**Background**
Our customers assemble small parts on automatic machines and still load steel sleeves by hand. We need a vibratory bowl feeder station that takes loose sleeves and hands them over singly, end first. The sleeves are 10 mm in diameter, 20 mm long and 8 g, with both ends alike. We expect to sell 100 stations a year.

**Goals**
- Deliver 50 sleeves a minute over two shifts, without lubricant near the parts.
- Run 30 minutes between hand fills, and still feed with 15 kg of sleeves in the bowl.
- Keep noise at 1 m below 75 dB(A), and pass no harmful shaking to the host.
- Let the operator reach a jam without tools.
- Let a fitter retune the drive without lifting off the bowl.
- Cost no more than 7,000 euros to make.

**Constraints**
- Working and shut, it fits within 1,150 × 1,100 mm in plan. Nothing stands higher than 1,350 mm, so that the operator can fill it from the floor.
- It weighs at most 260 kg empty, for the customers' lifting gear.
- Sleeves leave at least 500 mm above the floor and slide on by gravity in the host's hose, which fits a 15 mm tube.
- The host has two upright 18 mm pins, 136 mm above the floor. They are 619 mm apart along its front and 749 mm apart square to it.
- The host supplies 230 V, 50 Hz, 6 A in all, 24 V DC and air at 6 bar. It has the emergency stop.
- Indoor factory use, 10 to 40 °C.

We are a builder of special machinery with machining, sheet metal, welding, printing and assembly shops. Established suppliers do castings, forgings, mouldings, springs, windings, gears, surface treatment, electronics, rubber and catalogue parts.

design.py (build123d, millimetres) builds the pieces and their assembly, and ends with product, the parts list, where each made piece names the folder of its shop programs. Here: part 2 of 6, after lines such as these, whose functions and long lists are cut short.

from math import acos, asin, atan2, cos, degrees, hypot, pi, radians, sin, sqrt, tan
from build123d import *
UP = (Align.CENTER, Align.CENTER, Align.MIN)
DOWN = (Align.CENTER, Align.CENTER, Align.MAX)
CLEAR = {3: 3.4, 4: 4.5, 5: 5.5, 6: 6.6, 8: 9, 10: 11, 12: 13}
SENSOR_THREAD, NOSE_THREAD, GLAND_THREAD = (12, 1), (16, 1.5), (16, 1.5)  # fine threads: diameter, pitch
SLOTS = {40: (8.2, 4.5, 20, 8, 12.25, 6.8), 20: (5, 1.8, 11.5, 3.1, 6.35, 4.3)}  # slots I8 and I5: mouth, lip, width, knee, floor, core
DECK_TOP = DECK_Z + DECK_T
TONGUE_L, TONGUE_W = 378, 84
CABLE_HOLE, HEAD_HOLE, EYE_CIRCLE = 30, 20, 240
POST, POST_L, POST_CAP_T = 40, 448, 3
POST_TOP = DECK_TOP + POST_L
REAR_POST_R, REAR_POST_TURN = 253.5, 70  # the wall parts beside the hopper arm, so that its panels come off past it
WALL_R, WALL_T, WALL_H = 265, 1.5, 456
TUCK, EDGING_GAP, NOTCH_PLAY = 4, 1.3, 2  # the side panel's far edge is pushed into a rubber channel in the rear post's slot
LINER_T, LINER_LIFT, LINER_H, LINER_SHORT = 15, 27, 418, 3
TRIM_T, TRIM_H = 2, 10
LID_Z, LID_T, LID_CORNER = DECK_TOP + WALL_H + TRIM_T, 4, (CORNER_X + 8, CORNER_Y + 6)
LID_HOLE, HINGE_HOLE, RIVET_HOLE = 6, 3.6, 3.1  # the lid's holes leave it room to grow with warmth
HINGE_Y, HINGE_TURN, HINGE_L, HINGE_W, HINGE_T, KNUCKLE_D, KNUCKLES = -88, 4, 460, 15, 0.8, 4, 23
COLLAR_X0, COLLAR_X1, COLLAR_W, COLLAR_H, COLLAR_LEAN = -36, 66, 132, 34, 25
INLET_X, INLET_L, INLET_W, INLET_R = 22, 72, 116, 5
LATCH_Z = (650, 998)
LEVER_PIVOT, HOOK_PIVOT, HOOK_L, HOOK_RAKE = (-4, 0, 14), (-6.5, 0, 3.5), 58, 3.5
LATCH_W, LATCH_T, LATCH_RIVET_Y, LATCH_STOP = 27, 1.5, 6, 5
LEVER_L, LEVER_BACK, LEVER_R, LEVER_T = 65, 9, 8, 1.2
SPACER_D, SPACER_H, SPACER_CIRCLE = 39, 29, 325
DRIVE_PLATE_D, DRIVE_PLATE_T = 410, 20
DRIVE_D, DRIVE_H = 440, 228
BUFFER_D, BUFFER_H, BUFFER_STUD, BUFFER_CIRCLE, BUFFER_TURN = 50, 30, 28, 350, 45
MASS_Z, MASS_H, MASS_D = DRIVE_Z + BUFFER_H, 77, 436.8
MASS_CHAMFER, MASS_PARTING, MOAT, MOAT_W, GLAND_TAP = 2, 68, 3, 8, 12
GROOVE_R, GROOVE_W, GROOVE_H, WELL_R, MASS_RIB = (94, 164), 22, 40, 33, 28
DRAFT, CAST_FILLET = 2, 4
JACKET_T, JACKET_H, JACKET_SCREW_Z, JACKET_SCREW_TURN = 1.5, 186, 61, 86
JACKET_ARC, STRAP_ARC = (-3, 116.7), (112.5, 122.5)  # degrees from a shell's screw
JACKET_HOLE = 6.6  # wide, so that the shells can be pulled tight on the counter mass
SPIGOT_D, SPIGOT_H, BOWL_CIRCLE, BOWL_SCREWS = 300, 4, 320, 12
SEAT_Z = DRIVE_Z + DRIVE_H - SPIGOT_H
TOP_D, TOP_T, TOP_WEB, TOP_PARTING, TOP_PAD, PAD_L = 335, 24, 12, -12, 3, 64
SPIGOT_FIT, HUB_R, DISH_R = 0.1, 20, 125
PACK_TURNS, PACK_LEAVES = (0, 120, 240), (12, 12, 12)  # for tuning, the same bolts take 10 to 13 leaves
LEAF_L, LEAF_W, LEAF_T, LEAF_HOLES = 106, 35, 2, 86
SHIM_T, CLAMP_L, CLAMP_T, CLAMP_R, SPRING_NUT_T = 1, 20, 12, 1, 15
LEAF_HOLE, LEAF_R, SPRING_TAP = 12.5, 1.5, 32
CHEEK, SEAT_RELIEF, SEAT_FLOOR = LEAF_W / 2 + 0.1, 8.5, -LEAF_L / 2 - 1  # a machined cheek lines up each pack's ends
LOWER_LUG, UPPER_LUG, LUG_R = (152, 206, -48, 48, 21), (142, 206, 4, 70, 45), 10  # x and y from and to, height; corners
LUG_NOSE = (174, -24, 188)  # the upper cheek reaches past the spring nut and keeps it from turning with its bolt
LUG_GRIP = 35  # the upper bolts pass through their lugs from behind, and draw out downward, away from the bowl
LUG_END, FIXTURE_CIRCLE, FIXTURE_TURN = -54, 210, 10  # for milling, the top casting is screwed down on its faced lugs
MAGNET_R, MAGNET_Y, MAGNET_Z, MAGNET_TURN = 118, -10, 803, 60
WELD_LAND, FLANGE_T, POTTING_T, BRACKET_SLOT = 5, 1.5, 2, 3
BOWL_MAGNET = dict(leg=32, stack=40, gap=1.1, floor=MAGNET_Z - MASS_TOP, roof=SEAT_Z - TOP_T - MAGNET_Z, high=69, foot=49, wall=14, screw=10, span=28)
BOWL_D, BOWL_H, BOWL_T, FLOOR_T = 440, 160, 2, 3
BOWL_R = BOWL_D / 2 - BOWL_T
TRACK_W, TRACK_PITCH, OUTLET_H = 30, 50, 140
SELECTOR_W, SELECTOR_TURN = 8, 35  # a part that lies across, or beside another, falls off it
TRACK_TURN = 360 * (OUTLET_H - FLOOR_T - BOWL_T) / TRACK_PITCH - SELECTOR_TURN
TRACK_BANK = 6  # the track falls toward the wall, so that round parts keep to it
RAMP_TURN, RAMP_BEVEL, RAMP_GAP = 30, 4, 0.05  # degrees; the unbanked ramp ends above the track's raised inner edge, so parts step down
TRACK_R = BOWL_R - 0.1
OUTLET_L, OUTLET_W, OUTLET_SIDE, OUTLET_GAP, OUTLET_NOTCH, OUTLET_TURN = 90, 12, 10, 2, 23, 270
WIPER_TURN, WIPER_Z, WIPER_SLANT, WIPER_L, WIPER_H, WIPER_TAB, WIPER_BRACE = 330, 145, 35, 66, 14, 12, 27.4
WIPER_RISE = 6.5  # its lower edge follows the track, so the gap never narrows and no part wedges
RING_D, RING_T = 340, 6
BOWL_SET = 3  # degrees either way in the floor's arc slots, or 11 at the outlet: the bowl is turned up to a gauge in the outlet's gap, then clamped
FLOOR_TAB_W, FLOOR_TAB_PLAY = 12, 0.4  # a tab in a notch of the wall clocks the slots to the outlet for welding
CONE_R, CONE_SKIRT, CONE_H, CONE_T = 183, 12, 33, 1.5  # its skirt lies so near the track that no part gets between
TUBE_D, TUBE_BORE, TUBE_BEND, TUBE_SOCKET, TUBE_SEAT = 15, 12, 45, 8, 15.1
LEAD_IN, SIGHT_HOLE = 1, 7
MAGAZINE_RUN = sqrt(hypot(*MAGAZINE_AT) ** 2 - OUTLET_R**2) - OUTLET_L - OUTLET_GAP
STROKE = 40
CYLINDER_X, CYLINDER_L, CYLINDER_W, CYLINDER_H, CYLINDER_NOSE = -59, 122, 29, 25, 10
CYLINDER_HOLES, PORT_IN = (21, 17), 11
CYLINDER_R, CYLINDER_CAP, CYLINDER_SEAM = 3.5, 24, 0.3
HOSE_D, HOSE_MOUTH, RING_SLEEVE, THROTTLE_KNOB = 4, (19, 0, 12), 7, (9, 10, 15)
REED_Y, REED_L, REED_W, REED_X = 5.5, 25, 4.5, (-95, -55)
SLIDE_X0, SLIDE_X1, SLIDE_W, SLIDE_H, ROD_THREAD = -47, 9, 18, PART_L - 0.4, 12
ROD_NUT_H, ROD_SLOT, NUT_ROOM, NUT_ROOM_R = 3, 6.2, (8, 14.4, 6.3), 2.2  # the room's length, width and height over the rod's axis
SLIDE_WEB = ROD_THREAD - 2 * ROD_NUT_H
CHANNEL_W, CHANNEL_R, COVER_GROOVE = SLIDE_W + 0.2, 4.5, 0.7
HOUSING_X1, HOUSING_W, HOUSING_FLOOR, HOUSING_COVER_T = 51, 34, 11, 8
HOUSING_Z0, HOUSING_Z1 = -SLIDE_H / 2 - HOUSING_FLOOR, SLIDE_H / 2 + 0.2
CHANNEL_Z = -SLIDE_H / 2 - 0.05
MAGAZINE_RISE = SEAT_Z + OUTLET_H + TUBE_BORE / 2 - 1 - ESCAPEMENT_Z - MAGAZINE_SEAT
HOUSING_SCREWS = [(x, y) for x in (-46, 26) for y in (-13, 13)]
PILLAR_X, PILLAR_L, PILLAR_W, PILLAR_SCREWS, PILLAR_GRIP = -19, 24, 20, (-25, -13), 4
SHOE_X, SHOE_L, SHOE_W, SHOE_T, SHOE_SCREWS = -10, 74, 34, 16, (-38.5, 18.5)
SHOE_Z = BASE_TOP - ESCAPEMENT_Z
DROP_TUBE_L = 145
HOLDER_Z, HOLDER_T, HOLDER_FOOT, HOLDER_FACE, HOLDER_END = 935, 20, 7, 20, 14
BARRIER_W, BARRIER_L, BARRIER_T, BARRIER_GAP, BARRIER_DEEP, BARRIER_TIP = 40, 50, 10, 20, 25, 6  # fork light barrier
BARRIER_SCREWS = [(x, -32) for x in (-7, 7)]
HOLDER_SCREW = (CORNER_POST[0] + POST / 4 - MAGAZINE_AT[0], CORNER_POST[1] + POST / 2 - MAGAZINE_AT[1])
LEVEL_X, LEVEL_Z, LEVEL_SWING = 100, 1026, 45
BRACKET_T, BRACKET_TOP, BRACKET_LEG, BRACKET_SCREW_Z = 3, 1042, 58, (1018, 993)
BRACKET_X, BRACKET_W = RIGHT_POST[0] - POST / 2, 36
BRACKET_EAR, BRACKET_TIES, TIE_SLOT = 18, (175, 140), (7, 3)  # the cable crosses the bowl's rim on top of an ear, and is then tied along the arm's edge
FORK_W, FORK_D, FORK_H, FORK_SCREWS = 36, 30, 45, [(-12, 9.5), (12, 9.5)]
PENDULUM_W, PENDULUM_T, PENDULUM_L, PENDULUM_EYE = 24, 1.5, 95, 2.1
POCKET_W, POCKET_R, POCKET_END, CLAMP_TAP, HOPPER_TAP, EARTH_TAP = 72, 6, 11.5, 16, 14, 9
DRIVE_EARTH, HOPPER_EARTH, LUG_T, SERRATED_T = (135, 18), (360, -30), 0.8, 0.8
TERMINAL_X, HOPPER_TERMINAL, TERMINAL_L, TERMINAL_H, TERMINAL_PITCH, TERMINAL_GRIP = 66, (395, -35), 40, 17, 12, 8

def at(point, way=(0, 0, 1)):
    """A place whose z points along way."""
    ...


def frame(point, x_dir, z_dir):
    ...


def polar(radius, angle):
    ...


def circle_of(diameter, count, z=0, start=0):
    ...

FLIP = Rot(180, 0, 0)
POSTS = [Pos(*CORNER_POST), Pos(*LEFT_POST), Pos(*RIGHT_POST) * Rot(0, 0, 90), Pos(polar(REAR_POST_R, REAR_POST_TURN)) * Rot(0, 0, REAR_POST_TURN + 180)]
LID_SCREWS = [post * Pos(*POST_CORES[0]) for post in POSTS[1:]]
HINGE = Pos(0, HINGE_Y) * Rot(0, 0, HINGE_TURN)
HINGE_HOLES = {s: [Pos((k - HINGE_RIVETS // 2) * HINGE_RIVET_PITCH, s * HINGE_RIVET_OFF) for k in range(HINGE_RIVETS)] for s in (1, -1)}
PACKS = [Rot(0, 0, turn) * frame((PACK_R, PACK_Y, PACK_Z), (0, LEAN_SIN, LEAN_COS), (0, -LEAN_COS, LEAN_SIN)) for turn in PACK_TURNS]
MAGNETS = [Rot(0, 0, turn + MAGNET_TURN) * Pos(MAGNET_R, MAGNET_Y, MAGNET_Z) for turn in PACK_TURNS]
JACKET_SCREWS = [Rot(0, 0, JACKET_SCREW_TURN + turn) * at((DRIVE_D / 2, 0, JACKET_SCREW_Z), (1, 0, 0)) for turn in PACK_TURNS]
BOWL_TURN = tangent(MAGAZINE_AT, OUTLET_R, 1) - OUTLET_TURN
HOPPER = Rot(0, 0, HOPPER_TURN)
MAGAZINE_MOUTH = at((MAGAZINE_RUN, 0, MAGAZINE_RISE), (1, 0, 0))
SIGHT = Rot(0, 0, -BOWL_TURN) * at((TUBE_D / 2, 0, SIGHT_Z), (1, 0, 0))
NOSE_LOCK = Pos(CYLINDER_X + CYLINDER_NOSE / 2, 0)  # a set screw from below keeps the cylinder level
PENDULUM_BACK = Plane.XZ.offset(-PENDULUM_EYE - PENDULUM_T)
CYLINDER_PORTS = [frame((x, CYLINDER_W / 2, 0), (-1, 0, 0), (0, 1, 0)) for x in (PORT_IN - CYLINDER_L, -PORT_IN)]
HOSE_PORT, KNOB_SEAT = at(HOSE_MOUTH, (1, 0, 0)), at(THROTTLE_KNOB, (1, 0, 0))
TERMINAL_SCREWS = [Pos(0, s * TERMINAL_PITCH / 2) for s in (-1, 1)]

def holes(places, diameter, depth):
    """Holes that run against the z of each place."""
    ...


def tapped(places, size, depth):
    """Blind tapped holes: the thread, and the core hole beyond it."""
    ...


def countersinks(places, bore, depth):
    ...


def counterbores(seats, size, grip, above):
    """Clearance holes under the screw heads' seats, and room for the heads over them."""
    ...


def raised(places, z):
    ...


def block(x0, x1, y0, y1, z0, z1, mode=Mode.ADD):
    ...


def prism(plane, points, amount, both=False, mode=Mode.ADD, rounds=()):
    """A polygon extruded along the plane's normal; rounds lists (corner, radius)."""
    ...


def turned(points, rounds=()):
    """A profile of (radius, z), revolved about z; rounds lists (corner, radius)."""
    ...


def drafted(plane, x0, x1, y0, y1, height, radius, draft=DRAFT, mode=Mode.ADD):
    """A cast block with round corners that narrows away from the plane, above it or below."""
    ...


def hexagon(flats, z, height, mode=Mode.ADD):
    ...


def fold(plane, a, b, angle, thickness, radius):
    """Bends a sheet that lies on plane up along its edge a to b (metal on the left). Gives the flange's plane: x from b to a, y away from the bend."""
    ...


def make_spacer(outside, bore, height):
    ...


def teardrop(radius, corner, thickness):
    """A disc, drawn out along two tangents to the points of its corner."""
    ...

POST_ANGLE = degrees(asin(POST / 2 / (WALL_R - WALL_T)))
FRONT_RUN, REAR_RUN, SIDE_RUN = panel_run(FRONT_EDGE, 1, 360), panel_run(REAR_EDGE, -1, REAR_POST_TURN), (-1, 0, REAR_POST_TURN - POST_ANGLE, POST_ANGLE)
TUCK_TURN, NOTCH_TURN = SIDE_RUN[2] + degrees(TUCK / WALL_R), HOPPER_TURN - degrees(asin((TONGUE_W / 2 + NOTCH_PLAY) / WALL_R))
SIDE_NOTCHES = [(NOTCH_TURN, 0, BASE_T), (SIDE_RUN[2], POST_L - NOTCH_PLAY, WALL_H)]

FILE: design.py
def band(run, inner, outer, z=0, short=0):
    """The plan of a layer of that panel between two radii."""
    side, flat, start, end = run
    cut = side * degrees(short / inner)
    start, end = start + (0 if flat else cut), end - cut
    tips = [polar(radius, start) + polar(flat - short, start - side * 90) for radius in (inner, outer) if flat]
    with BuildSketch(Plane.XY.offset(z), mode=Mode.PRIVATE) as plan:
        with BuildLine():
            for radius in (inner, outer):
                ThreePointArc(polar(radius, start), polar(radius, (start + end) / 2), polar(radius, end))
            Polyline(polar(inner, start), *tips, polar(outer, start))
            Line(polar(inner, end), polar(outer, end))
        make_face()
    return plan.sketch


def catch(post, facing, side):
    """The edge that a hook bears on: under the lip of the nearer slot, in the post's face that looks that way."""
    mouth, lip = SLOTS[POST // 2][:2]
    return post.position + polar(POST / 2 - lip, facing) + polar(POST / 4 + mouth / 2, facing + side * 90)


def latch_pair(point, along, out, edge):
    """A lower and an upper latch on the panel's face, x toward the post: each one's place, and how far its hook dips to that edge."""
    dip = degrees(asin((HOOK_PIN.Z - (edge - point).dot(polar(1, out))) / HOOK_L)) - HOOK_RAKE
    return [(frame((point.X, point.Y, z), polar(1, along), polar(1, out)), dip) for z in LATCH_Z]


def flat_latches(run, post, facing):
    side, _, out, _ = run
    edge, along = catch(post, facing, side), out - side * 90
    reach = HOOK_PIN.X + sqrt(HOOK_L**2 - (WALL_R + HOOK_PIN.Z - edge.dot(polar(1, out))) ** 2)
    return latch_pair(polar(WALL_R, out) + polar(edge.dot(polar(1, along)) - reach, along), along, out, edge)


def rolled_latches(run, post, facing):
    side = run[0]
    edge, pin = catch(post, facing, -side), Vector(WALL_R + HOOK_PIN.Z, HOOK_PIN.X)
    reach = atan2(pin.Y, pin.X) + acos((pin.length**2 + edge.length**2 - HOOK_L**2) / (2 * pin.length * edge.length))
    out = degrees(atan2(edge.Y, edge.X) - side * reach)
    return latch_pair(polar(WALL_R, out), out + side * 90, out, edge)


HOOK_PIN = Vector(LEVER_PIVOT) + Vector(HOOK_PIVOT)
LATCHES, HOOK_SHUT = zip(
    *flat_latches(FRONT_RUN, POSTS[0], 270), *rolled_latches(FRONT_RUN, POSTS[2], 0),
    *flat_latches(REAR_RUN, POSTS[1], 180), *rolled_latches(REAR_RUN, POSTS[3], REAR_POST_TURN),
    *rolled_latches(SIDE_RUN, POSTS[2], 0))
LATCH_PANELS = ["Front panel"] * 4 + ["Rear panel"] * 4 + ["Side panel"] * 2
LATCH_RIVETS = [latch * Pos(0, s * LATCH_RIVET_Y, LATCH_T) for latch in LATCHES for s in (-1, 1)]


def rivet_holes(panel):
    return raised([rivet for k, rivet in enumerate(LATCH_RIVETS) if LATCH_PANELS[k // 2] == panel], -DECK_TOP)


def make_panel(name, run, notches=()):
    with BuildPart() as panel:
        extrude(band(run, WALL_R - WALL_T, WALL_R), WALL_H, dir=(0, 0, 1))
        holes(rivet_holes(name), RIVET_HOLE, 5)
        for turn, low, high in notches:
            prism(Plane.XY.offset(low), [(0, 0), polar(TONGUE_L, turn), polar(TONGUE_L, REAR_POST_TURN)], high - low, mode=Mode.SUBTRACT)
    return panel.part


def make_front_panel():
    return make_panel("Front panel", FRONT_RUN)


def make_rear_panel():
    return make_panel("Rear panel", REAR_RUN)


def make_side_panel():
    return make_panel("Side panel", (-1, 0, TUCK_TURN, POST_ANGLE), SIDE_NOTCHES)


def make_liner(run):
    with BuildPart() as liner:
        extrude(band(run, WALL_R - WALL_T - LINER_T, WALL_R - WALL_T, short=LINER_SHORT), LINER_H, dir=(0, 0, 1))
    return liner.part


def make_front_liner():
    return make_liner(FRONT_RUN)


def make_rear_liner():
    return make_liner(REAR_RUN)


def make_side_liner():
    return make_liner(SIDE_RUN)


def make_trim(run):
    with BuildPart() as trim:
        extrude(band(run, WALL_R - WALL_T - TRIM_T, WALL_R + TRIM_T), TRIM_H, dir=(0, 0, -1))
        extrude(band(run, WALL_R - WALL_T, WALL_R, -TRIM_T, short=-1), TRIM_H, dir=(0, 0, -1), mode=Mode.SUBTRACT)
    return trim.part


def make_slot_edging():
    """Rubber channel that is drawn into a slot I5, which opens toward +y; its barbs lie behind the lips"""
    mouth, lip = SLOTS[POST // 2][:2]
    half = [(mouth / 2 - 0.5, -TUCK - 2), (mouth / 2 + 0.5, -lip), (mouth / 2, -lip), (mouth / 2, 0), (WALL_T, 0), (EDGING_GAP / 2, -1), (EDGING_GAP / 2, -TUCK - 1)]
    with BuildPart() as edging:
        prism(Plane.XY, half + [(-x, y) for x, y in half[::-1]], POST_L)
    return edging.part


def make_lid(side):
    """The rear (1) or front (-1) leaf."""
    with BuildPart() as lid:
        teardrop(WALL_R, [LID_CORNER], LID_T)
        with Locations(HINGE * Pos(0, side * (0.5 - 2 * WALL_R))):
            Box(4 * WALL_R, 4 * WALL_R, LID_T, align=UP, mode=Mode.SUBTRACT)
        holes(raised([HINGE * hole for hole in HINGE_HOLES[side]], LID_T), HINGE_HOLE, LID_T)
        if side > 0:
            holes(raised(LID_SCREWS, LID_T), LID_HOLE, LID_T)
            with BuildSketch(Plane(HOPPER * Pos(INLET_X, 0))):
                RectangleRounded(INLET_L, INLET_W, INLET_R)
            extrude(amount=LID_T, mode=Mode.SUBTRACT)
        else:
            fillet(lid.edges().filter_by(Axis.Z).sort_by_distance((*LID_CORNER, 0))[0], 4)
    return lid.part


def make_rear_lid():
    return make_lid(1)


def make_front_lid():
    return make_lid(-1)


def make_hinge_leaf(side):
    """One half of the piano hinge, about its pin; the rear half (1) carries the pin."""
    pitch = HINGE_L / KNUCKLES
    knuckles = [at(((k + 0.5) * pitch - HINGE_L / 2, 0, 0), (1, 0, 0)) for k in range(side < 0, KNUCKLES, 2)]
    edge = KNUCKLE_D / 2 + 0.3
    with BuildPart() as leaf:
        with Locations((0, side * (HINGE_W + edge) / 2, -KNUCKLE_D / 2)):
            Box(HINGE_L, HINGE_W - edge, HINGE_T, align=UP)
        with Locations(*[(knuckle.position.X, side * edge, -KNUCKLE_D / 2) for knuckle in knuckles]):
            Box(pitch - 0.4, 3.6, HINGE_T, align=UP)
        with Locations(*knuckles):
            Cylinder(KNUCKLE_D / 2, pitch - 0.4)
        Cylinder(1 if side > 0 else 1.05, HINGE_L - 0.4, rotation=(0, 90, 0), mode=Mode.ADD if side > 0 else Mode.SUBTRACT)
        holes(HINGE_HOLES[side], RIVET_HOLE, KNUCKLE_D)
    return leaf.part


def make_lid_spacer():
    return make_spacer(12, CLEAR[5], LID_Z - POST_TOP - POST_CAP_T)


def make_collar_frame():
    with BuildPart() as collar:
        with BuildSketch():
            with Locations(((COLLAR_X0 + COLLAR_X1) / 2, 0)):
                RectangleRounded(COLLAR_X1 - COLLAR_X0, COLLAR_W, 2)
            with Locations((INLET_X, 0)):
                RectangleRounded(INLET_L, INLET_W, INLET_R, mode=Mode.SUBTRACT)
        extrude(amount=LID_T)
    return collar.part


def make_collar_side():
    with BuildPart() as side:
        prism(Plane.XY, [(COLLAR_X0 + COLLAR_H * tan(radians(COLLAR_LEAN)), 0), (COLLAR_X1 - 2, 0), (COLLAR_X1 - 2, COLLAR_H), (COLLAR_X0, COLLAR_H)], LID_T)
    return side.part


def make_collar_front():
    with BuildPart() as front:
        block(0, COLLAR_H + 1, LID_T - COLLAR_W / 2, COLLAR_W / 2 - LID_T, 0, LID_T)
    return front.part


def make_latch_base():
    with BuildPart() as base:
        with BuildSketch(Plane.YZ):
            with Locations((0, 20)):
                RectangleRounded(LATCH_W, 40, LATCH_T + 1)
                RectangleRounded(LATCH_W - 2 * LATCH_T, 40 - 2 * LATCH_T, 1, mode=Mode.SUBTRACT)
        extrude(amount=12, both=True)
        prism(Plane.XZ, [(-12, 0), (10, 0), (10, LATCH_STOP), (1.5, 20.5), (-10, 20.5), (-12, 4)], LATCH_W, both=True, mode=Mode.INTERSECT, rounds=[(3, 7), (4, 6.5)])
        with GridLocations(0, LATCH_W - 2 * LATCH_T - 2, 1, 2):  # the lever's stops
            with Locations((8, 0, LATCH_T)):
                Box(4, 3, LATCH_STOP - LATCH_T, align=UP)
        with Locations(*[at(LEVER_PIVOT, (0, s, 0)) * Pos(0, 0, LATCH_W / 2) for s in (-1, 1)]):
            Cone(4.5, 3.5, 1, align=UP)
            Cylinder(2, LATCH_T + LEVER_T + 1, align=DOWN)  # two short rivets, between which the hook passes centre
        holes([Pos(0, s * LATCH_RIVET_Y, LATCH_T) for s in (-1, 1)], RIVET_HOLE, LATCH_T)
    return base.part


def make_latch_lever():
    """A round-backed channel; its tip is lifted for the finger."""
    half, flare = LATCH_W / 2 - LATCH_T - 0.1, 12
    with BuildPart() as lever:
        for inset, mode in ((0, Mode.ADD), (LEVER_T, Mode.SUBTRACT)):
            with BuildSketch(Plane.YZ.offset(LEVER_L - flare), mode=Mode.PRIVATE) as section:
                with Locations((0, LEVER_BACK - inset)):
                    RectangleRounded(2 * (half - inset), 30, LEVER_R - inset, align=(Align.CENTER, Align.MAX))
            extrude(section.sketch, -LEVER_L, mode=mode)
            extrude(section.sketch, 2 * flare, dir=(10, 0, 1), mode=mode)
        rest = LATCH_STOP - LEVER_PIVOT[2]
        side = [(0, -5), (8, rest), (22, rest), (42, -5.5), (LEVER_L - 3, -2), (LEVER_L + 1, 13), (0, 13)]
        prism(Plane.XZ, side, LATCH_W, both=True, mode=Mode.INTERSECT, rounds=[(1, 6), (2, 6), (4, 2)])
        for y in (-half, half - LEVER_T):  # the heels carry the hook
            prism(Plane.XZ.offset(y), [(0, -5), (0, 7), (-10, 7), (-10, 0)], LEVER_T, rounds=[(2, 3.5), (3, 3.5)])
        with Locations(at((0, 0, 0), (0, 1, 0)), at(HOOK_PIVOT, (0, 1, 0))):
            Cylinder(2.05, LATCH_W, mode=Mode.SUBTRACT)
    return lever.part


def make_latch_hook():
    """The blade screws into its barrel, which sets the latch's pull; its claw stands square to that pull."""
    barrel, neck, half = 32, 38, 9
    with BuildPart() as hook:
        Cylinder(2, LATCH_W - 2 * LATCH_T - 0.4, rotation=(90, 0, 0))
        with BuildSketch(Plane.YZ.offset(-3.5)):
            RegularPolygon(5, 6, major_radius=False)
        extrude(amount=barrel + 3.5)
        with Locations(at((barrel, 0, 0), (1, 0, 0))):
            Cone(3.5, 0.5, 12, align=UP)
        prism(Plane.XY, [(neck, -2.5), (HOOK_L - 3, -half), (HOOK_L, -half), (HOOK_L, half), (HOOK_L - 3, half), (neck, 2.5)], LATCH_T / 2, both=True)
        top = HOOK_L * sin(radians(HOOK_RAKE)) + LATCH_T / 2 + 0.1
        prism(Plane.XZ.rotated((0, HOOK_RAKE, 0)), [(HOOK_L, -2), (HOOK_L + LATCH_T, -2), (HOOK_L + LATCH_T, top), (HOOK_L - 1, top), (HOOK_L - 1, top - 1.7), (HOOK_L, top - 2.2)], half, both=True, rounds=[(2, 2)])
    return hook.part


# ---------------------------------------------------------------- magnets and springs of both drives


def make_core(leg, stack, **_):
    """E laminations of the scrapless series."""
    with BuildPart() as core:
        with BuildSketch():
            Rectangle(3 * leg, 2 * leg, align=(Align.CENTER, Align.MIN))
            with GridLocations(1.5 * leg, 0, 2, 1):
                Rectangle(leg / 2, 1.5 * leg, align=(Align.CENTER, Align.MIN), mode=Mode.SUBTRACT)
        extrude(amount=stack / 2, both=True)
    return core.part


def make_keeper(leg, stack, gap, **_):
    with BuildPart() as keeper:
        block(-1.5 * leg, 1.5 * leg, -gap - leg / 2, -gap, -stack / 2, stack / 2)
    return keeper.part


def flange_plan(leg, stack):
    with BuildSketch(Plane.XZ.offset(-1.5 * leg), mode=Mode.PRIVATE) as plan:
        RectangleRounded(2 * leg - 0.6, stack + leg - 0.6, leg / 2 - 1)
    return plan.sketch


def make_former(leg, stack, **_):
    root, length = Plane.XZ.offset(-1.5 * leg), 1.5 * leg - 2
    with BuildPart() as former:
        for y in (0, FLANGE_T - length):
            extrude(Pos(0, y) * flange_plan(leg, stack), FLANGE_T)
        with BuildSketch(root):
            RectangleRounded(leg + 2 * FLANGE_T, stack + 2 * FLANGE_T, FLANGE_T)
        extrude(amount=length)
        with BuildSketch(root):
            Rectangle(leg + 0.4, stack + 0.4)
        extrude(amount=length, mode=Mode.SUBTRACT)
    return former.part


def coil_plan(leg, stack):
    with BuildSketch(Plane.XZ.offset(FLANGE_T - 1.5 * leg), mode=Mode.PRIVATE) as plan:
        RectangleRounded(2 * (leg - POTTING_T) - 1, stack + leg - 2 * POTTING_T - 1, leg / 2 - POTTING_T - 1)
    return plan.sketch


def make_coil(leg, stack, **_):
    with BuildPart() as coil:
        extrude(coil_plan(leg, stack), 1.5 * leg - 2 - 2 * FLANGE_T)
        with BuildSketch(Plane.XZ):
            RectangleRounded(leg + 2 * FLANGE_T, stack + 2 * FLANGE_T, FLANGE_T)
        extrude(amount=-1.5 * leg, mode=Mode.SUBTRACT)
    return coil.part


def lead_exit(leg, stack, **_):
    """Where both leads leave the winding, above the core."""
    return at((POTTING_T + 0.5 - leg, leg / 2, stack / 2 + 4), (-1, 0, 0))


def make_potting(leg, stack, **_):
    """Resin cast round the winding, between the former's flanges."""
    with BuildPart() as potting:
        extrude(Pos(0, -FLANGE_T) * flange_plan(leg, stack), 1.5 * leg - 2 - 2 * FLANGE_T)
        extrude(coil_plan(leg, stack), 1.5 * leg, mode=Mode.SUBTRACT)
        with Locations(lead_exit(leg, stack)):
            Cylinder(3.2, 4 * POTTING_T, mode=Mode.SUBTRACT)
    return potting.part


def bracket_screws(leg, floor, wall, screw, **_):
    """On top of the magnet bracket's foot."""
    return [Pos(s * leg, 2 * leg + wall + 1.8 * screw, wall - floor) for s in (-1, 1)]


def armature_screws(leg, gap, roof, screw, span, **_):
    """On top of the armature block."""
    return [Pos(s * span / 2, -gap - leg / 2 - 1.25 * screw, roof) for s in (-1, 1)]


def bracket_slots(screw, **magnet):
    with BuildSketch(*[Plane(place) for place in bracket_screws(screw=screw, **magnet)], mode=Mode.PRIVATE) as slots:
        SlotCenterToCenter(BRACKET_SLOT, CLEAR[screw], rotation=90)
    return slots.sketch


def make_bracket(leg, floor, high, foot, wall, screw, **_):
    """Steel angle. The core is welded to its face, across the laminations; its slots set the air gap."""
    face, top = 2 * leg, high - floor
    section = [(face, -floor), (face + foot, -floor), (face + foot, wall - floor), (face + wall, wall - floor), (face + wall, top), (face, top)]
    with BuildPart() as bracket:
        prism(Plane.YZ, section, 1.5 * leg + WELD_LAND, both=True)
        extrude(bracket_slots(screw, leg=leg, floor=floor, wall=wall), -wall, mode=Mode.SUBTRACT)
    return bracket.part


def keeper_block_plan(leg, gap, screw, **_):
    """x and y, from and to."""
    face = -gap - leg / 2
    return -1.5 * leg - WELD_LAND, 1.5 * leg + WELD_LAND, face - 2.5 * screw, face


def make_keeper_block(leg, gap, roof, high, screw, span, **_):
    with BuildPart() as carrier:
        block(*keeper_block_plan(leg, gap, screw), roof - high, roof)
        tapped(armature_screws(leg, gap, roof, screw, span), screw, 2 * screw + 1)
    return carrier.part


def make_strip(length, width, thickness, places, hole):
    with BuildPart() as strip:
        with BuildSketch():
            RectangleRounded(length, width, LEAF_R)
            with Locations(*places):
                Circle(hole / 2, mode=Mode.SUBTRACT)
        extrude(amount=thickness)
    return strip.part


def make_clamp(width, thickness, screws, hole):
    """Round-edged flat bar, which doesn't notch the outer leaf."""
    with BuildPart() as clamp:
        with BuildSketch(Plane.XZ):
            RectangleRounded(CLAMP_L, thickness, CLAMP_R, align=(Align.CENTER, Align.MIN))
        extrude(amount=width / 2, both=True)
        holes([Pos(0, y, thickness) for y in screws], hole, thickness)
    return clamp.part


def pack_leaves(count, leaf=LEAF_T):
    return [Pos(0, 0, k * (leaf + SHIM_T) + SHIM_T) for k in range(count)]


def pack_shims(count, x):
    return [Pos(x, 0, k * (LEAF_T + SHIM_T)) for k in range(count)]


def pack_clamp(count, x, leaf=LEAF_T):
    return Pos(x, 0, count * (leaf + SHIM_T))


# ---------------------------------------------------------------- bowl drive


def make_drive_spacer():
    return make_spacer(SPACER_D, CLEAR[10], SPACER_H)


def make_drive_plate():
    with BuildPart() as plate:
        Cylinder(DRIVE_PLATE_D / 2, DRIVE_PLATE_T, align=UP)
        Hole(CABLE_HOLE / 2)
        holes(circle_of(SPACER_CIRCLE, 4, DRIVE_PLATE_T), 10, DRIVE_PLATE_T)
        holes(circle_of(BUFFER_CIRCLE, 3, DRIVE_PLATE_T, BUFFER_TURN), CLEAR[10], DRIVE_PLATE_T)
    return plate.part


def seat_plan():
    """The cut for a spring pack's lower end, seen along its leaves: seat, relief for the cutter, cheek."""
    with BuildSketch(Plane.YZ.offset(SEAT_FLOOR), mode=Mode.PRIVATE) as plan:
        with Locations((CHEEK, 0)):
            Rectangle(LEAF_W + 3 * SEAT_RELIEF, LEAF_L, align=(Align.MAX, Align.MIN))
            Circle(SEAT_RELIEF, align=(Align.CENTER, Align.MIN))
    return plan.sketch


def spring_holes(z, end):
    """The lower (-1) or upper (1) spring bolts' holes in a casting whose origin is at the height z."""
    return raised([pack * Pos(end * LEAF_HOLES / 2, 0) for pack in PACKS], -z)


def gland_hole(place, depth):
    holes([place], GLAND_THREAD[0] - GLAND_THREAD[1], depth)
    holes([place], GLAND_THREAD[0], GLAND_TAP)


def edges_at(part, z):
    """The level edges at that height."""
    return part.edges().filter_by(Plane.XY).filter_by_position(Axis.Z, z - 0.01, z + 0.01)


def roots_at(part, z):
    """The edges round what stands on the level faces at that height."""
    faces = part.faces().filter_by(Plane.XY).filter_by_position(Axis.Z, z - 0.01, z + 0.01)
    return ShapeList(edge for face in faces for wire in face.inner_wires() for edge in wire.edges())


def cast_counter_mass(stock=0):
    """As cast, with that stock on top, rim and sole. It is cored from below into rings and three ribs; each lug stands in a moat, where the face mill runs out."""
    rim, deck = MASS_D / 2 + stock, MASS_H - MOAT
    x0, x1, y0, y1, height = LOWER_LUG
    decks = [Plane.XY.rotated((0, 0, turn)).offset(deck) for turn in PACK_TURNS]
    with BuildPart(mode=Mode.PRIVATE) as sand:
        with BuildSketch(Plane.XY.offset(GROOVE_H)):
            Circle(WELL_R)
            for radius in GROOVE_R:
                rib = degrees(asin((MASS_RIB + GROOVE_W) / 2 / radius))
                with BuildLine(mode=Mode.PRIVATE) as middle:
                    CenterArc((0, 0), radius, BUFFER_TURN + rib, 120 - 2 * rib)
                with PolarLocations(0, 3):
                    SlotArc(middle.wire(), GROOVE_W)
        extrude(amount=-MASS_H, taper=-DRAFT)
        for plane in decks:
            drafted(plane, x0 - MOAT_W, MASS_D / 2 + 30, y0 - MOAT_W, y1 + MOAT_W, height, LUG_R + MOAT_W, -20)
        fillet(edges_at(sand, GROOVE_H) + edges_at(sand, deck), CAST_FILLET)
    with BuildPart() as mass:
        turned([(0, -stock), (rim, -stock), (rim + 2, MASS_PARTING), (rim + 1.5, MASS_H + stock), (0, MASS_H + stock)])
        add(sand.part, mode=Mode.SUBTRACT)
        for plane in decks:
            drafted(plane, x0, x1, y0, y1, MOAT + height, LUG_R)
        fillet(roots_at(mass, deck) + edges_at(mass, MASS_H + height), CAST_FILLET)
    return mass.part


def counter_mass_threads():
    """Places, size and depth. While the mass is bare, the magnets' holes take eye bolts."""
    return [
        (raised([magnet * screw for magnet in MAGNETS for screw in bracket_screws(**BOWL_MAGNET)], -MASS_Z - BOWL_MAGNET["wall"]), 10, 20),
        ([Pos(TERMINAL_X, 0, MASS_H) * screw for screw in TERMINAL_SCREWS], 3, EARTH_TAP),
        ([Pos(*DRIVE_EARTH, MASS_H)], 4, EARTH_TAP),
        (JACKET_SCREWS, 5, 12),
        (spring_holes(MASS_Z, -1), 12, SPRING_TAP),
        ([place * FLIP for place in circle_of(BUFFER_CIRCLE, 3, 0, BUFFER_TURN)], 10, BUFFER_STUD + 2),
    ]


def make_counter_mass():
    with BuildPart() as mass:
        Cylinder(MASS_D / 2, 2 * MASS_H, align=UP)
        chamfer(mass.edges().sort_by(Axis.Z)[0], MASS_CHAMFER)
        add(cast_counter_mass(), mode=Mode.INTERSECT)
        for pack in raised(PACKS, -MASS_Z):
            extrude(pack * seat_plan(), LEAF_L, mode=Mode.SUBTRACT)
        for places, size, depth in counter_mass_threads():
            tapped(places, size, depth)
        gland_hole(Pos(0, 0, MASS_H), MASS_H)
    return mass.part


def cast_top(stock=0):
    """As cast, with that stock on hub, spigot, bowl seat and the armatures' pads."""
    rim, under, floor, lean = TOP_D / 2, TOP_PAD - TOP_T, TOP_WEB - TOP_T + 2, tan(radians(DRAFT))
    spigot, crown = (SPIGOT_D - SPIGOT_FIT) / 2 + stock, SPIGOT_H + stock
    parting, edge = Plane.XY.offset(TOP_PARTING), [(rim - abs(z - TOP_PARTING) * lean, z) for z in (under, TOP_PARTING, stock)]
    *_, back, front = keeper_block_plan(**BOWL_MAGNET)
    (x0, x1, y0, y1, height), (nose_x, nose_y, nose_root) = UPPER_LUG, LUG_NOSE
    with BuildPart() as top:
        turned([(0, under), *edge, (spigot + stock / 10, stock), (spigot, crown), (DISH_R + crown / 3, crown),
                (DISH_R + floor / 3, floor), (HUB_R - floor / 3, floor), (HUB_R - stock / 3, stock), (0, stock)], [(k, CAST_FILLET) for k in (1, 7, 8)] + [(4, stock)] * (stock > 0))
        disc = top.part
        with BuildPart() as lugs:
            with BuildSketch(parting, mode=Mode.PRIVATE) as plan:
                with PolarLocations(0, 3):
                    Polygon((x0, nose_y), (nose_x, nose_y), (nose_root, y0), (x1, y0), (x1, y1), (x0, y1), align=None)
                fillet(plan.vertices(), LUG_R)
            extrude(plan.sketch, stock - TOP_PARTING, taper=DRAFT)
            mirror(extrude(plan.sketch, height, taper=DRAFT, mode=Mode.PRIVATE), about=parting)
        fillet(new_edges(disc, lugs.part, combined=top.part), CAST_FILLET)
        for magnet in raised(MAGNETS, under - MAGNET_Z):
            drafted(Plane(magnet), -PAD_L / 2, PAD_L / 2, back - TOP_PAD, front + TOP_PAD, -TOP_PAD - stock, 8, 40)
        fillet(roots_at(top, under) + edges_at(top, TOP_PARTING - height), CAST_FILLET)
    return top.part


def make_top_casting():
    """Its bowl seat lies at z = 0: spigot 300, twelve M6 on 320."""
    with BuildPart() as top:
        add(cast_top())
        split(bisect_by=Plane.XY.offset(LUG_END))
        chamfer(top.edges().group_by(Axis.Z)[-1].sort_by(SortBy.RADIUS)[-1], LEAD_IN)
        with Locations(*raised(PACKS, -SEAT_Z)):
            block(0, LEAF_L, -LEAF_W, CHEEK, 0, LEAF_L, Mode.SUBTRACT)
            block(0, LEAF_L, -LEAF_W, CHEEK, -2 * LUG_GRIP, -LUG_GRIP, Mode.SUBTRACT)
        holes(spring_holes(SEAT_Z, 1), CLEAR[12], LUG_GRIP)
        holes(circle_of(FIXTURE_CIRCLE, 3, 0, FIXTURE_TURN), CLEAR[6], TOP_T)
        tapped(circle_of(BOWL_CIRCLE, BOWL_SCREWS), 6, 13)
        counterbores(raised([magnet * screw for magnet in MAGNETS for screw in armature_screws(**BOWL_MAGNET)], TOP_WEB - SEAT_Z), 10, TOP_WEB, TOP_T)
        holes([Pos()], 12, TOP_T)  # takes the bowl centre, or an eye bolt
    return top.part


def make_leaf_spring():
    return make_strip(LEAF_L, LEAF_W, LEAF_T, [(s * LEAF_HOLES / 2, 0) for s in (-1, 1)], LEAF_HOLE)


def make_spring_shim():
    return make_strip(CLAMP_L, LEAF_W, SHIM_T, [(0, 0)], LEAF_HOLE)


def make_spring_clamp():
    return make_clamp(LEAF_W, CLAMP_T, [0], LEAF_HOLE)


def make_spring_nut():
    """The packs' upper clamp, tapped M12."""
    return make_clamp(LEAF_W, SPRING_NUT_T, [0], 12)


def make_magnet_core():
    return make_core(**BOWL_MAGNET)


def make_coil_former():
    return make_former(**BOWL_MAGNET)


def make_magnet_coil():
    return make_coil(**BOWL_MAGNET)


def make_coil_potting():
    return make_potting(**BOWL_MAGNET)


def make_magnet_bracket():
    return make_bracket(**BOWL_MAGNET)


def make_armature():
    return make_keeper(**BOWL_MAGNET)


def make_armature_block():
    return make_keeper_block(**BOWL_MAGNET)


def make_jacket_sheet(radius, start, end):
    with BuildPart() as sheet:
        with BuildSketch(Plane.XZ.rotated((0, 0, JACKET_SCREW_TURN + start))):
            with Locations((radius, 0)):
                Rectangle(JACKET_T, JACKET_H, align=(Align.MAX, Align.MIN))
        revolve(axis=Axis.Z, revolution_arc=end - start)
        holes([screw * Pos(0, 0, JACKET_T) for screw in JACKET_SCREWS], JACKET_HOLE, 3 * JACKET_T)
    return sheet.part


def make_jacket():
    """One of three shells. For tuning they are unscrewed, slid round the drive and taken out where the front panel was."""
    return make_jacket_sheet(DRIVE_D / 2, *JACKET_ARC)


def make_jacket_strap():
    """It laps over the next shell, and one screw holds both."""
    return make_jacket_sheet(DRIVE_D / 2 + JACKET_T, *STRAP_ARC)


# ---------------------------------------------------------------- bowl: z = 0 is its seat, and the outlet leaves at -y toward -x


def make_bowl_wall():
    with BuildPart() as wall:
        Cylinder(BOWL_D / 2, BOWL_H, align=UP)
        Hole(BOWL_R)
        prism(Plane.XY.offset(OUTLET_H - BOWL_T), [(0, 0), polar(BOWL_D, OUTLET_TURN - OUTLET_NOTCH), polar(BOWL_D, OUTLET_TURN)], BOWL_H, mode=Mode.SUBTRACT)
        with Locations(Rot(0, 0, -BOWL_TURN) * Pos(BOWL_R, 0)):
            Box(4 * BOWL_T, FLOOR_TAB_W + FLOOR_TAB_PLAY, FLOOR_T, align=UP, mode=Mode.SUBTRACT)
    return wall.part


def make_bowl_floor():
    with BuildPart() as floor:
        with BuildSketch():
            Circle(BOWL_R - 0.1)
            with Locations((BOWL_R - BOWL_T / 4, 0)):
                Rectangle(2 * BOWL_T, FLOOR_TAB_W)
            Circle(SPIGOT_D / 2 + SPIGOT_FIT, mode=Mode.SUBTRACT)
            with BuildLine(mode=Mode.PRIVATE) as middle:
                CenterArc((0, 0), BOWL_CIRCLE / 2, -BOWL_SET, 2 * BOWL_SET)
            with PolarLocations(0, BOWL_SCREWS):
                SlotArc(middle.wire(), CLEAR[6], mode=Mode.SUBTRACT)
        extrude(amount=FLOOR_T)
    return floor.part


def make_mounting_ring():
    """It clamps the bowl's floor on the top casting, and covers its slots."""
    with BuildPart() as ring:
        Cylinder(RING_D / 2, RING_T, align=UP)
        Hole(SPIGOT_D / 2 + SPIGOT_FIT)
        holes(circle_of(BOWL_CIRCLE, BOWL_SCREWS, RING_T), CLEAR[6], RING_T)
    return ring.part


def on_track(turn, width):
    """Where a banked length of track begins that is so many degrees before the outlet."""
    return Pos(0, 0, OUTLET_H - BOWL_T / 2 - TRACK_PITCH * turn / 360 + width / 2 * sin(radians(TRACK_BANK))) * Rot(0, 0, OUTLET_TURN + turn)


def track_start(width):
    """The lower end of a length of track: x outward, y up, z along it."""
    radius = TRACK_R - width / 2
    return Plane((radius, 0, 0), (1, 0, 0), (0, -2 * pi * radius, TRACK_PITCH))


def wound_bar(width, turn, bank=0):
    """Flat bar wound on edge; it climbs clockwise."""
    with BuildLine(mode=Mode.PRIVATE) as path:
        Helix(TRACK_PITCH, TRACK_PITCH * turn / 360, TRACK_R - width / 2, lefthand=True)
    with BuildSketch(track_start(width), mode=Mode.PRIVATE) as bar:
        Rectangle(width, BOWL_T, rotation=-bank)
    sweep(bar.sketch, path.line, is_frenet=True)


def make_track_ramp():
    """Its toe is welded down and ground flush with the floor, so that square-ended parts meet no step."""
    with BuildPart() as ramp:
        wound_bar(TRACK_W, RAMP_TURN)
        edge, run = Vector(0, -BOWL_T / 2) + polar(1, -RAMP_BEVEL), polar(TRACK_R, 180 - RAMP_BEVEL)
        prism(Plane.YZ.offset(TRACK_R + 1), [edge, edge + Vector(0, run.Y), edge + run], -2 * TRACK_W, mode=Mode.SUBTRACT)
    return ramp.part


def make_bowl_track():
    with BuildPart() as track:
        wound_bar(TRACK_W, TRACK_TURN, TRACK_BANK)
    return track.part


def make_selector_rail():
    with BuildPart() as rail:
        wound_bar(SELECTOR_W, SELECTOR_TURN, TRACK_BANK)
    return rail.part


def make_bowl_outlet():
    with BuildPart() as outlet:
        with BuildSketch(Plane.YZ):
            with Locations((0, OUTLET_SIDE)):
                RectangleRounded(OUTLET_W + 2 * BOWL_T, 2 * (OUTLET_SIDE + BOWL_T), 2 * BOWL_T)
                RectangleRounded(OUTLET_W, 2 * OUTLET_SIDE, BOWL_T, mode=Mode.SUBTRACT)
        extrude(amount=-OUTLET_L)
        split(bisect_by=Plane.XY.offset(OUTLET_SIDE), keep=Keep.BOTTOM)
    return outlet.part


def make_wiper():
    """Its tip is folded back to the wall, so that both ends are welded."""
    tip = WIPER_H - WIPER_RISE
    with BuildPart() as wiper:
        tab = [(-WIPER_TAB / 2, 0), (WIPER_TAB / 2, 0), (WIPER_TAB / 2, WIPER_H), (-WIPER_TAB / 2, WIPER_H)]
        prism(Plane.XY, tab, BOWL_T)
        blade = fold(Plane.XY, tab[1], tab[2], WIPER_SLANT, BOWL_T, BOWL_T)
        prism(blade, [(0, 0), (WIPER_H, 0), (tip, WIPER_L), (0, WIPER_L)], BOWL_T)
        brace = fold(Plane(blade.offset(BOWL_T).origin, -blade.x_dir, -blade.z_dir), (0, WIPER_L), (-tip, WIPER_L), 90, BOWL_T, BOWL_T)
        prism(brace, [(0, 0), (tip, 0), (tip, WIPER_BRACE), (0, WIPER_BRACE)], BOWL_T)
    return wiper.part


def cone_line():
    """The inside of the bowl's centre, as radius and height."""
    with BuildLine(mode=Mode.PRIVATE) as line:
        FilletPolyline((CLEAR[12] / 2, CONE_H), (18, CONE_H), (CONE_R, CONE_SKIRT), (CONE_R, 0), radius=4)
    return line.wire()


def make_bowl_centre():
    with BuildPart() as cone:
        with BuildSketch(Plane.XZ):
            make_face(cone_line().offset_2d(CONE_T, side=Side.LEFT).edges())
        revolve(axis=Axis.Z)
    return cone.part


def make_centre_post():
    """At assembly it is faced 0.3 short of its cone, whose skirt then presses on the floor"""
    return make_spacer(24, CLEAR[12], FLOOR_T + CONE_H)

# ---------------------------------------------------------------- escapement


def make_magazine_tube():
    """It rises from the escapement and turns toward +x to meet the bowl's outlet"""
    with BuildPart() as tube:
        with BuildLine():
            FilletPolyline((0, 0, 0), (0, 0, MAGAZINE_RISE), (MAGAZINE_RUN, 0, MAGAZINE_RISE), radius=TUBE_BEND)
        with BuildSketch():
            Circle(TUBE_D / 2)
            Circle(TUBE_BORE / 2, mode=Mode.SUBTRACT)
        sweep()
        countersinks([MAGAZINE_MOUTH], TUBE_BORE, LEAD_IN)
        holes([SIGHT], SIGHT_HOLE, TUBE_D)
    return tube.part


def make_drop_tube():
    """The host's feed hose is pushed over its lower end"""
    return make_spacer(TUBE_D, TUBE_BORE, DROP_TUBE_L)


def make_tube_holder():
    """It carries the backlog sensor on its top."""
    post, heel = HOLDER_SCREW[1], HOLDER_SCREW[0] - 9
    plan = [(heel, post), (HOLDER_END, post), (HOLDER_END, HOLDER_END), (-HOLDER_FACE, HOLDER_END), (-HOLDER_FACE, post + HOLDER_FOOT), (heel, post + HOLDER_FOOT)]
    with BuildPart() as holder:
        prism(Plane.XY, plan, HOLDER_T / 2, both=True, rounds=[(1, 12), (4, 7)])
        Hole(TUBE_SEAT / 2)
        tapped([Pos(x, y, HOLDER_T / 2) for x, y in BARRIER_SCREWS], 4, 12)
        holes([at((0, 0, 0), (0, -1, 0))], 5, HOLDER_END)
        holes([at((*HOLDER_SCREW, 0), (0, -1, 0))], CLEAR[5], HOLDER_FOOT)
    return holder.part


def make_light_barrier():
    """Its beam crosses from leg to leg at y = 0, through both windows of the magazine tube; a part that stands there breaks it"""
    with BuildPart() as fork:
        block(-BARRIER_W / 2, BARRIER_W / 2, BARRIER_TIP - BARRIER_L, BARRIER_TIP, 0, BARRIER_T)
        block(-BARRIER_GAP / 2, BARRIER_GAP / 2, BARRIER_TIP - BARRIER_DEEP, BARRIER_TIP, 0, BARRIER_T, Mode.SUBTRACT)
        fillet(fork.edges().filter_by(Axis.Z), 1.5)
        holes([Pos(x, y, BARRIER_T) for x, y in BARRIER_SCREWS], CLEAR[4], BARRIER_T)
        holes([at((s * BARRIER_GAP / 2, 0, BARRIER_T / 2), (-s, 0, 0)) for s in (-1, 1)], 2, 0.5)
    return fork.part


def housing_plan():
    """One corner is cut off to clear the drive's jacket."""
    side = HOUSING_W / 2
    return [(CYLINDER_X, -side), (HOUSING_X1, -side), (HOUSING_X1, side - 6), (HOUSING_X1 - 9, side), (CYLINDER_X, side)]


def channel_plan():
    """The slide's way; it is open at the far end, so that dirt is pushed out."""
    with BuildSketch(Plane.XY.offset(CHANNEL_Z), mode=Mode.PRIVATE) as plan:
        with Locations((CYLINDER_X + CYLINDER_NOSE, 0)):
            RectangleRounded(HOUSING_X1 - CYLINDER_X, CHANNEL_W, CHANNEL_R, align=(Align.MIN, Align.CENTER))
    return plan.sketch


def groove_plan():
    with BuildSketch(mode=Mode.PRIVATE) as plan:
        with Locations((STROKE / 2, 0)):
            SlotCenterToCenter(STROKE, TUBE_BORE + 1)
    return plan.sketch


def make_escapement_housing():
    with BuildPart() as housing:
        prism(Plane.XY.offset(HOUSING_Z0), housing_plan(), HOUSING_Z1 - HOUSING_Z0)
        extrude(channel_plan(), 2 * SLIDE_H, mode=Mode.SUBTRACT)
        holes([at((CYLINDER_X, 0, 0), (-1, 0, 0))], NOSE_THREAD[0], CYLINDER_NOSE + CHANNEL_R)
        tapped([Pos(x, y, HOUSING_Z1) for x, y in HOUSING_SCREWS], 4, 11)
        holes([Pos(STROKE, 0, HOUSING_Z0) * FLIP], TUBE_SEAT, TUBE_SOCKET)
        holes([Pos(STROKE, 0)], TUBE_BORE, SLIDE_H)
        countersinks([Pos(STROKE, 0, CHANNEL_Z)], TUBE_BORE, LEAD_IN)
        holes([at((STROKE, 0, HOUSING_Z0 + TUBE_SOCKET / 2), (0, 1, 0))], 5, HOUSING_W)
        holes([NOSE_LOCK], 5, HOUSING_W)
        counterbores([Pos(x, 0, HOUSING_Z0 + PILLAR_GRIP) for x in PILLAR_SCREWS], 5, PILLAR_GRIP, HOUSING_FLOOR)
    return housing.part


def make_escapement_cover():
    with BuildPart() as cover:
        prism(Plane.XY, housing_plan(), HOUSING_COVER_T)
        Hole(TUBE_SEAT / 2)
        extrude(groove_plan(), COVER_GROOVE, mode=Mode.SUBTRACT)
        holes([Pos(x, y, HOUSING_COVER_T) for x, y in HOUSING_SCREWS], CLEAR[4], HOUSING_COVER_T)
    return cover.part


def coupling_pockets():
    """The slot for the rod's thread and the room for its nuts: each plan lies at its roof."""
    length, width, roof = NUT_ROOM
    plans = []
    for x, size, z in ((-ROD_SLOT, (SLIDE_WEB + 2 * ROD_SLOT, ROD_SLOT), ROD_SLOT / 2 + 0.2), (SLIDE_WEB, (length, width), roof)):
        with BuildSketch(Plane((SLIDE_X0 + x, 0, z)), mode=Mode.PRIVATE) as plan:
            RectangleRounded(*size, NUT_ROOM_R, align=(Align.MIN, Align.CENTER))
        plans.append(plan.sketch)
    return plans


def make_escapement_slide():
    """The rod can't turn, so the slide drops over it, between its shoulder and two nuts that are locked together."""
    with BuildPart() as slide:
        block(SLIDE_X0, SLIDE_X1, -SLIDE_W / 2, SLIDE_W / 2, -SLIDE_H / 2, SLIDE_H / 2)
        fillet(slide.edges().filter_by(Axis.Z), 3)
        Hole(TUBE_BORE / 2)
        countersinks([Pos(0, 0, SLIDE_H / 2)], TUBE_BORE, LEAD_IN)
        for plan in coupling_pockets():  # rod thread M6
            extrude(plan, -SLIDE_H, mode=Mode.SUBTRACT)
    return slide.part


def make_escapement_pillar():
    height = HOUSING_Z0 - SHOE_Z - SHOE_T
    with BuildPart() as pillar:
        Box(PILLAR_L, PILLAR_W, height, align=UP)
        tapped([Pos(x - PILLAR_X, 0) * end for x in PILLAR_SCREWS for end in (FLIP, Pos(0, 0, height))], 5, 11)
    return pillar.part


def make_escapement_shoe():
    with BuildPart() as shoe:
        with Locations((SHOE_X, 0)):
            Box(SHOE_L, SHOE_W, SHOE_T, align=UP)
        chamfer(shoe.edges().filter_by(Axis.Z), 2)
        counterbores([Pos(x, 0, SHOE_T / 2) for x in SHOE_SCREWS], 6, SHOE_T, SHOE_T)
        counterbores([Pos(x, 0, SHOE_T - PILLAR_GRIP) * FLIP for x in PILLAR_SCREWS], 5, SHOE_T, SHOE_T)
    return shoe.part


def make_cylinder_body():
    """Flat cylinder; its front face is at x = 0."""
    with BuildPart() as body:
        with BuildSketch(Plane.YZ.offset(-CYLINDER_L)):
            RectangleRounded(CYLINDER_W, CYLINDER_H, CYLINDER_R)
        extrude(amount=CYLINDER_L)
        with BuildSketch(*[Plane.YZ.offset(x) for x in (CYLINDER_CAP - CYLINDER_L, -CYLINDER_CAP)]):  # the end caps' seams
            RectangleRounded(CYLINDER_W, CYLINDER_H, CYLINDER_R)
            offset(amount=-CYLINDER_SEAM, mode=Mode.SUBTRACT)
        extrude(amount=CYLINDER_SEAM / 2, both=True, mode=Mode.SUBTRACT)
        with Locations(at((0, 0, 0), (1, 0, 0))):
            Cylinder(8, CYLINDER_NOSE, align=UP)
        with Locations(at((-CYLINDER_L, 0, 0), (-1, 0, 0))):
            Cylinder(8, 2.5, align=UP)
        chamfer(body.edges().sort_by(Axis.X)[0], LEAD_IN)
        holes([at((CYLINDER_NOSE, 0, 0), (1, 0, 0))], 8.1, CYLINDER_L - 2 * PORT_IN)
        holes([at((-CYLINDER_L, a * CYLINDER_HOLES[0] / 2, b * CYLINDER_HOLES[1] / 2), (-1, 0, 0)) for a in (-1, 1) for b in (-1, 1)], 4, 10)
        cushion = Plane((13 - CYLINDER_L, -CYLINDER_W / 2, 0), (1, 0, 0), (0, -1, 0))
        with BuildSketch(cushion):
            RectangleRounded(15, 13, 2)
        extrude(amount=-0.3, mode=Mode.SUBTRACT)
        holes([Location(cushion)], 4.5, 10)
        holes([Pos(x, s * CYLINDER_HOLES[1] / 3, CYLINDER_H / 2) for x in (14 - CYLINDER_L, -14) for s in (-1, 1)], 3.5, 0.6)
        holes(CYLINDER_PORTS, 5, 6)
        with Locations(*[(-CYLINDER_L / 2, s * REED_Y, -CYLINDER_H / 2) for s in (-1, 1)]):
            Box(CYLINDER_L, REED_W, REED_W, align=UP, mode=Mode.SUBTRACT)
    return body.part


def make_cylinder_rod():
    with BuildPart() as rod:
        turned([(0, -90), (4, -90), (4, 0), (3, 0), (3, ROD_THREAD), (0, ROD_THREAD)])
    return rod.part


def make_throttle():
    """One-way throttle M5, with a push-in port for 4 mm hose along x."""
    with BuildPart() as valve:
        turned([(0, -4), (2.5, -4), (2.5, 0), (4, 0), (4, 5), (5.5, 5), (5.5, 19), (4, 19), (4, 26), (0, 26)])
        hexagon(9, 0, 4)
        with Locations(HOSE_PORT):
            Cylinder(4.8, HOSE_MOUTH[0], align=DOWN)
        with Locations(at((0, *THROTTLE_KNOB[1:]), (0, 1, 0))):
            Cylinder(2.5, THROTTLE_KNOB[1], align=DOWN)
        with Locations(KNOB_SEAT):
            Cylinder(3, THROTTLE_KNOB[0] + 4, align=DOWN)
        holes([HOSE_PORT], RING_SLEEVE, 4)
        holes([HOSE_PORT], HOSE_D, HOSE_MOUTH[0])
        holes([KNOB_SEAT], 3, 5)
        holes([Pos(0, 0, HOSE_MOUTH[2])], 2.5, 16)
    return valve.part


def make_release_ring():
    """Pushed in, it frees the hose."""
    bore, sleeve = HOSE_D / 2, RING_SLEEVE / 2
    with BuildPart() as ring:
        turned([(bore, -4), (sleeve, -4), (sleeve, 1.5), (5.8, 1.5), (5.8, 4), (bore + 0.5, 4), (bore, 3.5)], [(4, 0.8)])
    return ring.part


def make_throttle_knob():
    with BuildPart() as knob:
        turned([(0, -5), (1.5, -5), (1.5, 0), (3.6, 0), (3.6, 6), (0, 6)], [(4, 1)])
    return knob.part


def make_reed_switch():
    with BuildPart() as switch:
        Box(REED_L, REED_W, REED_W + 2, align=DOWN)
    return switch.part


# ---------------------------------------------------------------- level sensor


def make_level_bracket():
    """Its leg lies on the post's front, where a key reaches the screws; the arm reaches over the bowl toward -x."""
    top, bend = Plane((0, 0, 0), (1, 0, 0), (0, 0, -1)), 2 * BRACKET_T
    reach, side = BRACKET_X - LEVEL_X, BRACKET_W / 2
    tip, root, wing, width = -reach - FORK_W / 2, POST / 2 + bend, 3 * side, side - 1
    ear = [(-bend - 1.5 * BRACKET_EAR, -side), (-bend - BRACKET_EAR, -side - BRACKET_EAR), (-bend, -side - BRACKET_EAR)]
    plan = [(tip, -side), *ear, (-bend, root), (width, root), (width - bend, wing), (-1.5 * side, wing), (-3.5 * side, side), (tip, side)]
    with BuildPart() as bracket:
        prism(top, plan, BRACKET_T, rounds=[(k, BRACKET_T) for k, corner in enumerate(plan) if corner != (width, root)])
        with BuildSketch():
            with Locations(*[(x - BRACKET_X, side - bend) for x in BRACKET_TIES]):
                SlotOverall(*TIE_SLOT)
        extrude(amount=-BRACKET_T, mode=Mode.SUBTRACT)
        leg = fold(top, (0, root), (width, root), 90, BRACKET_T, BRACKET_T)
        prism(leg, [(0, 0), (width, 0), (width, BRACKET_LEG - bend), (0, BRACKET_LEG - bend)], BRACKET_T, rounds=[(2, BRACKET_T), (3, BRACKET_T)])
        holes([Pos(x - reach, y) for x, y in FORK_SCREWS], CLEAR[4], BRACKET_T)
        holes([at((POST / 4, -POST / 2, z - BRACKET_TOP), (0, 1, 0)) for z in BRACKET_SCREW_Z], CLEAR[5], BRACKET_T)
    return bracket.part


def fork_gap():
    """The pendulum hangs against its floor."""
    with BuildSketch(PENDULUM_BACK, mode=Mode.PRIVATE) as gap:
        with Locations((0, 8)):
            RectangleRounded(PENDULUM_W + 0.6, FORK_H, 4.2, align=(Align.CENTER, Align.MAX))
    return gap.sketch
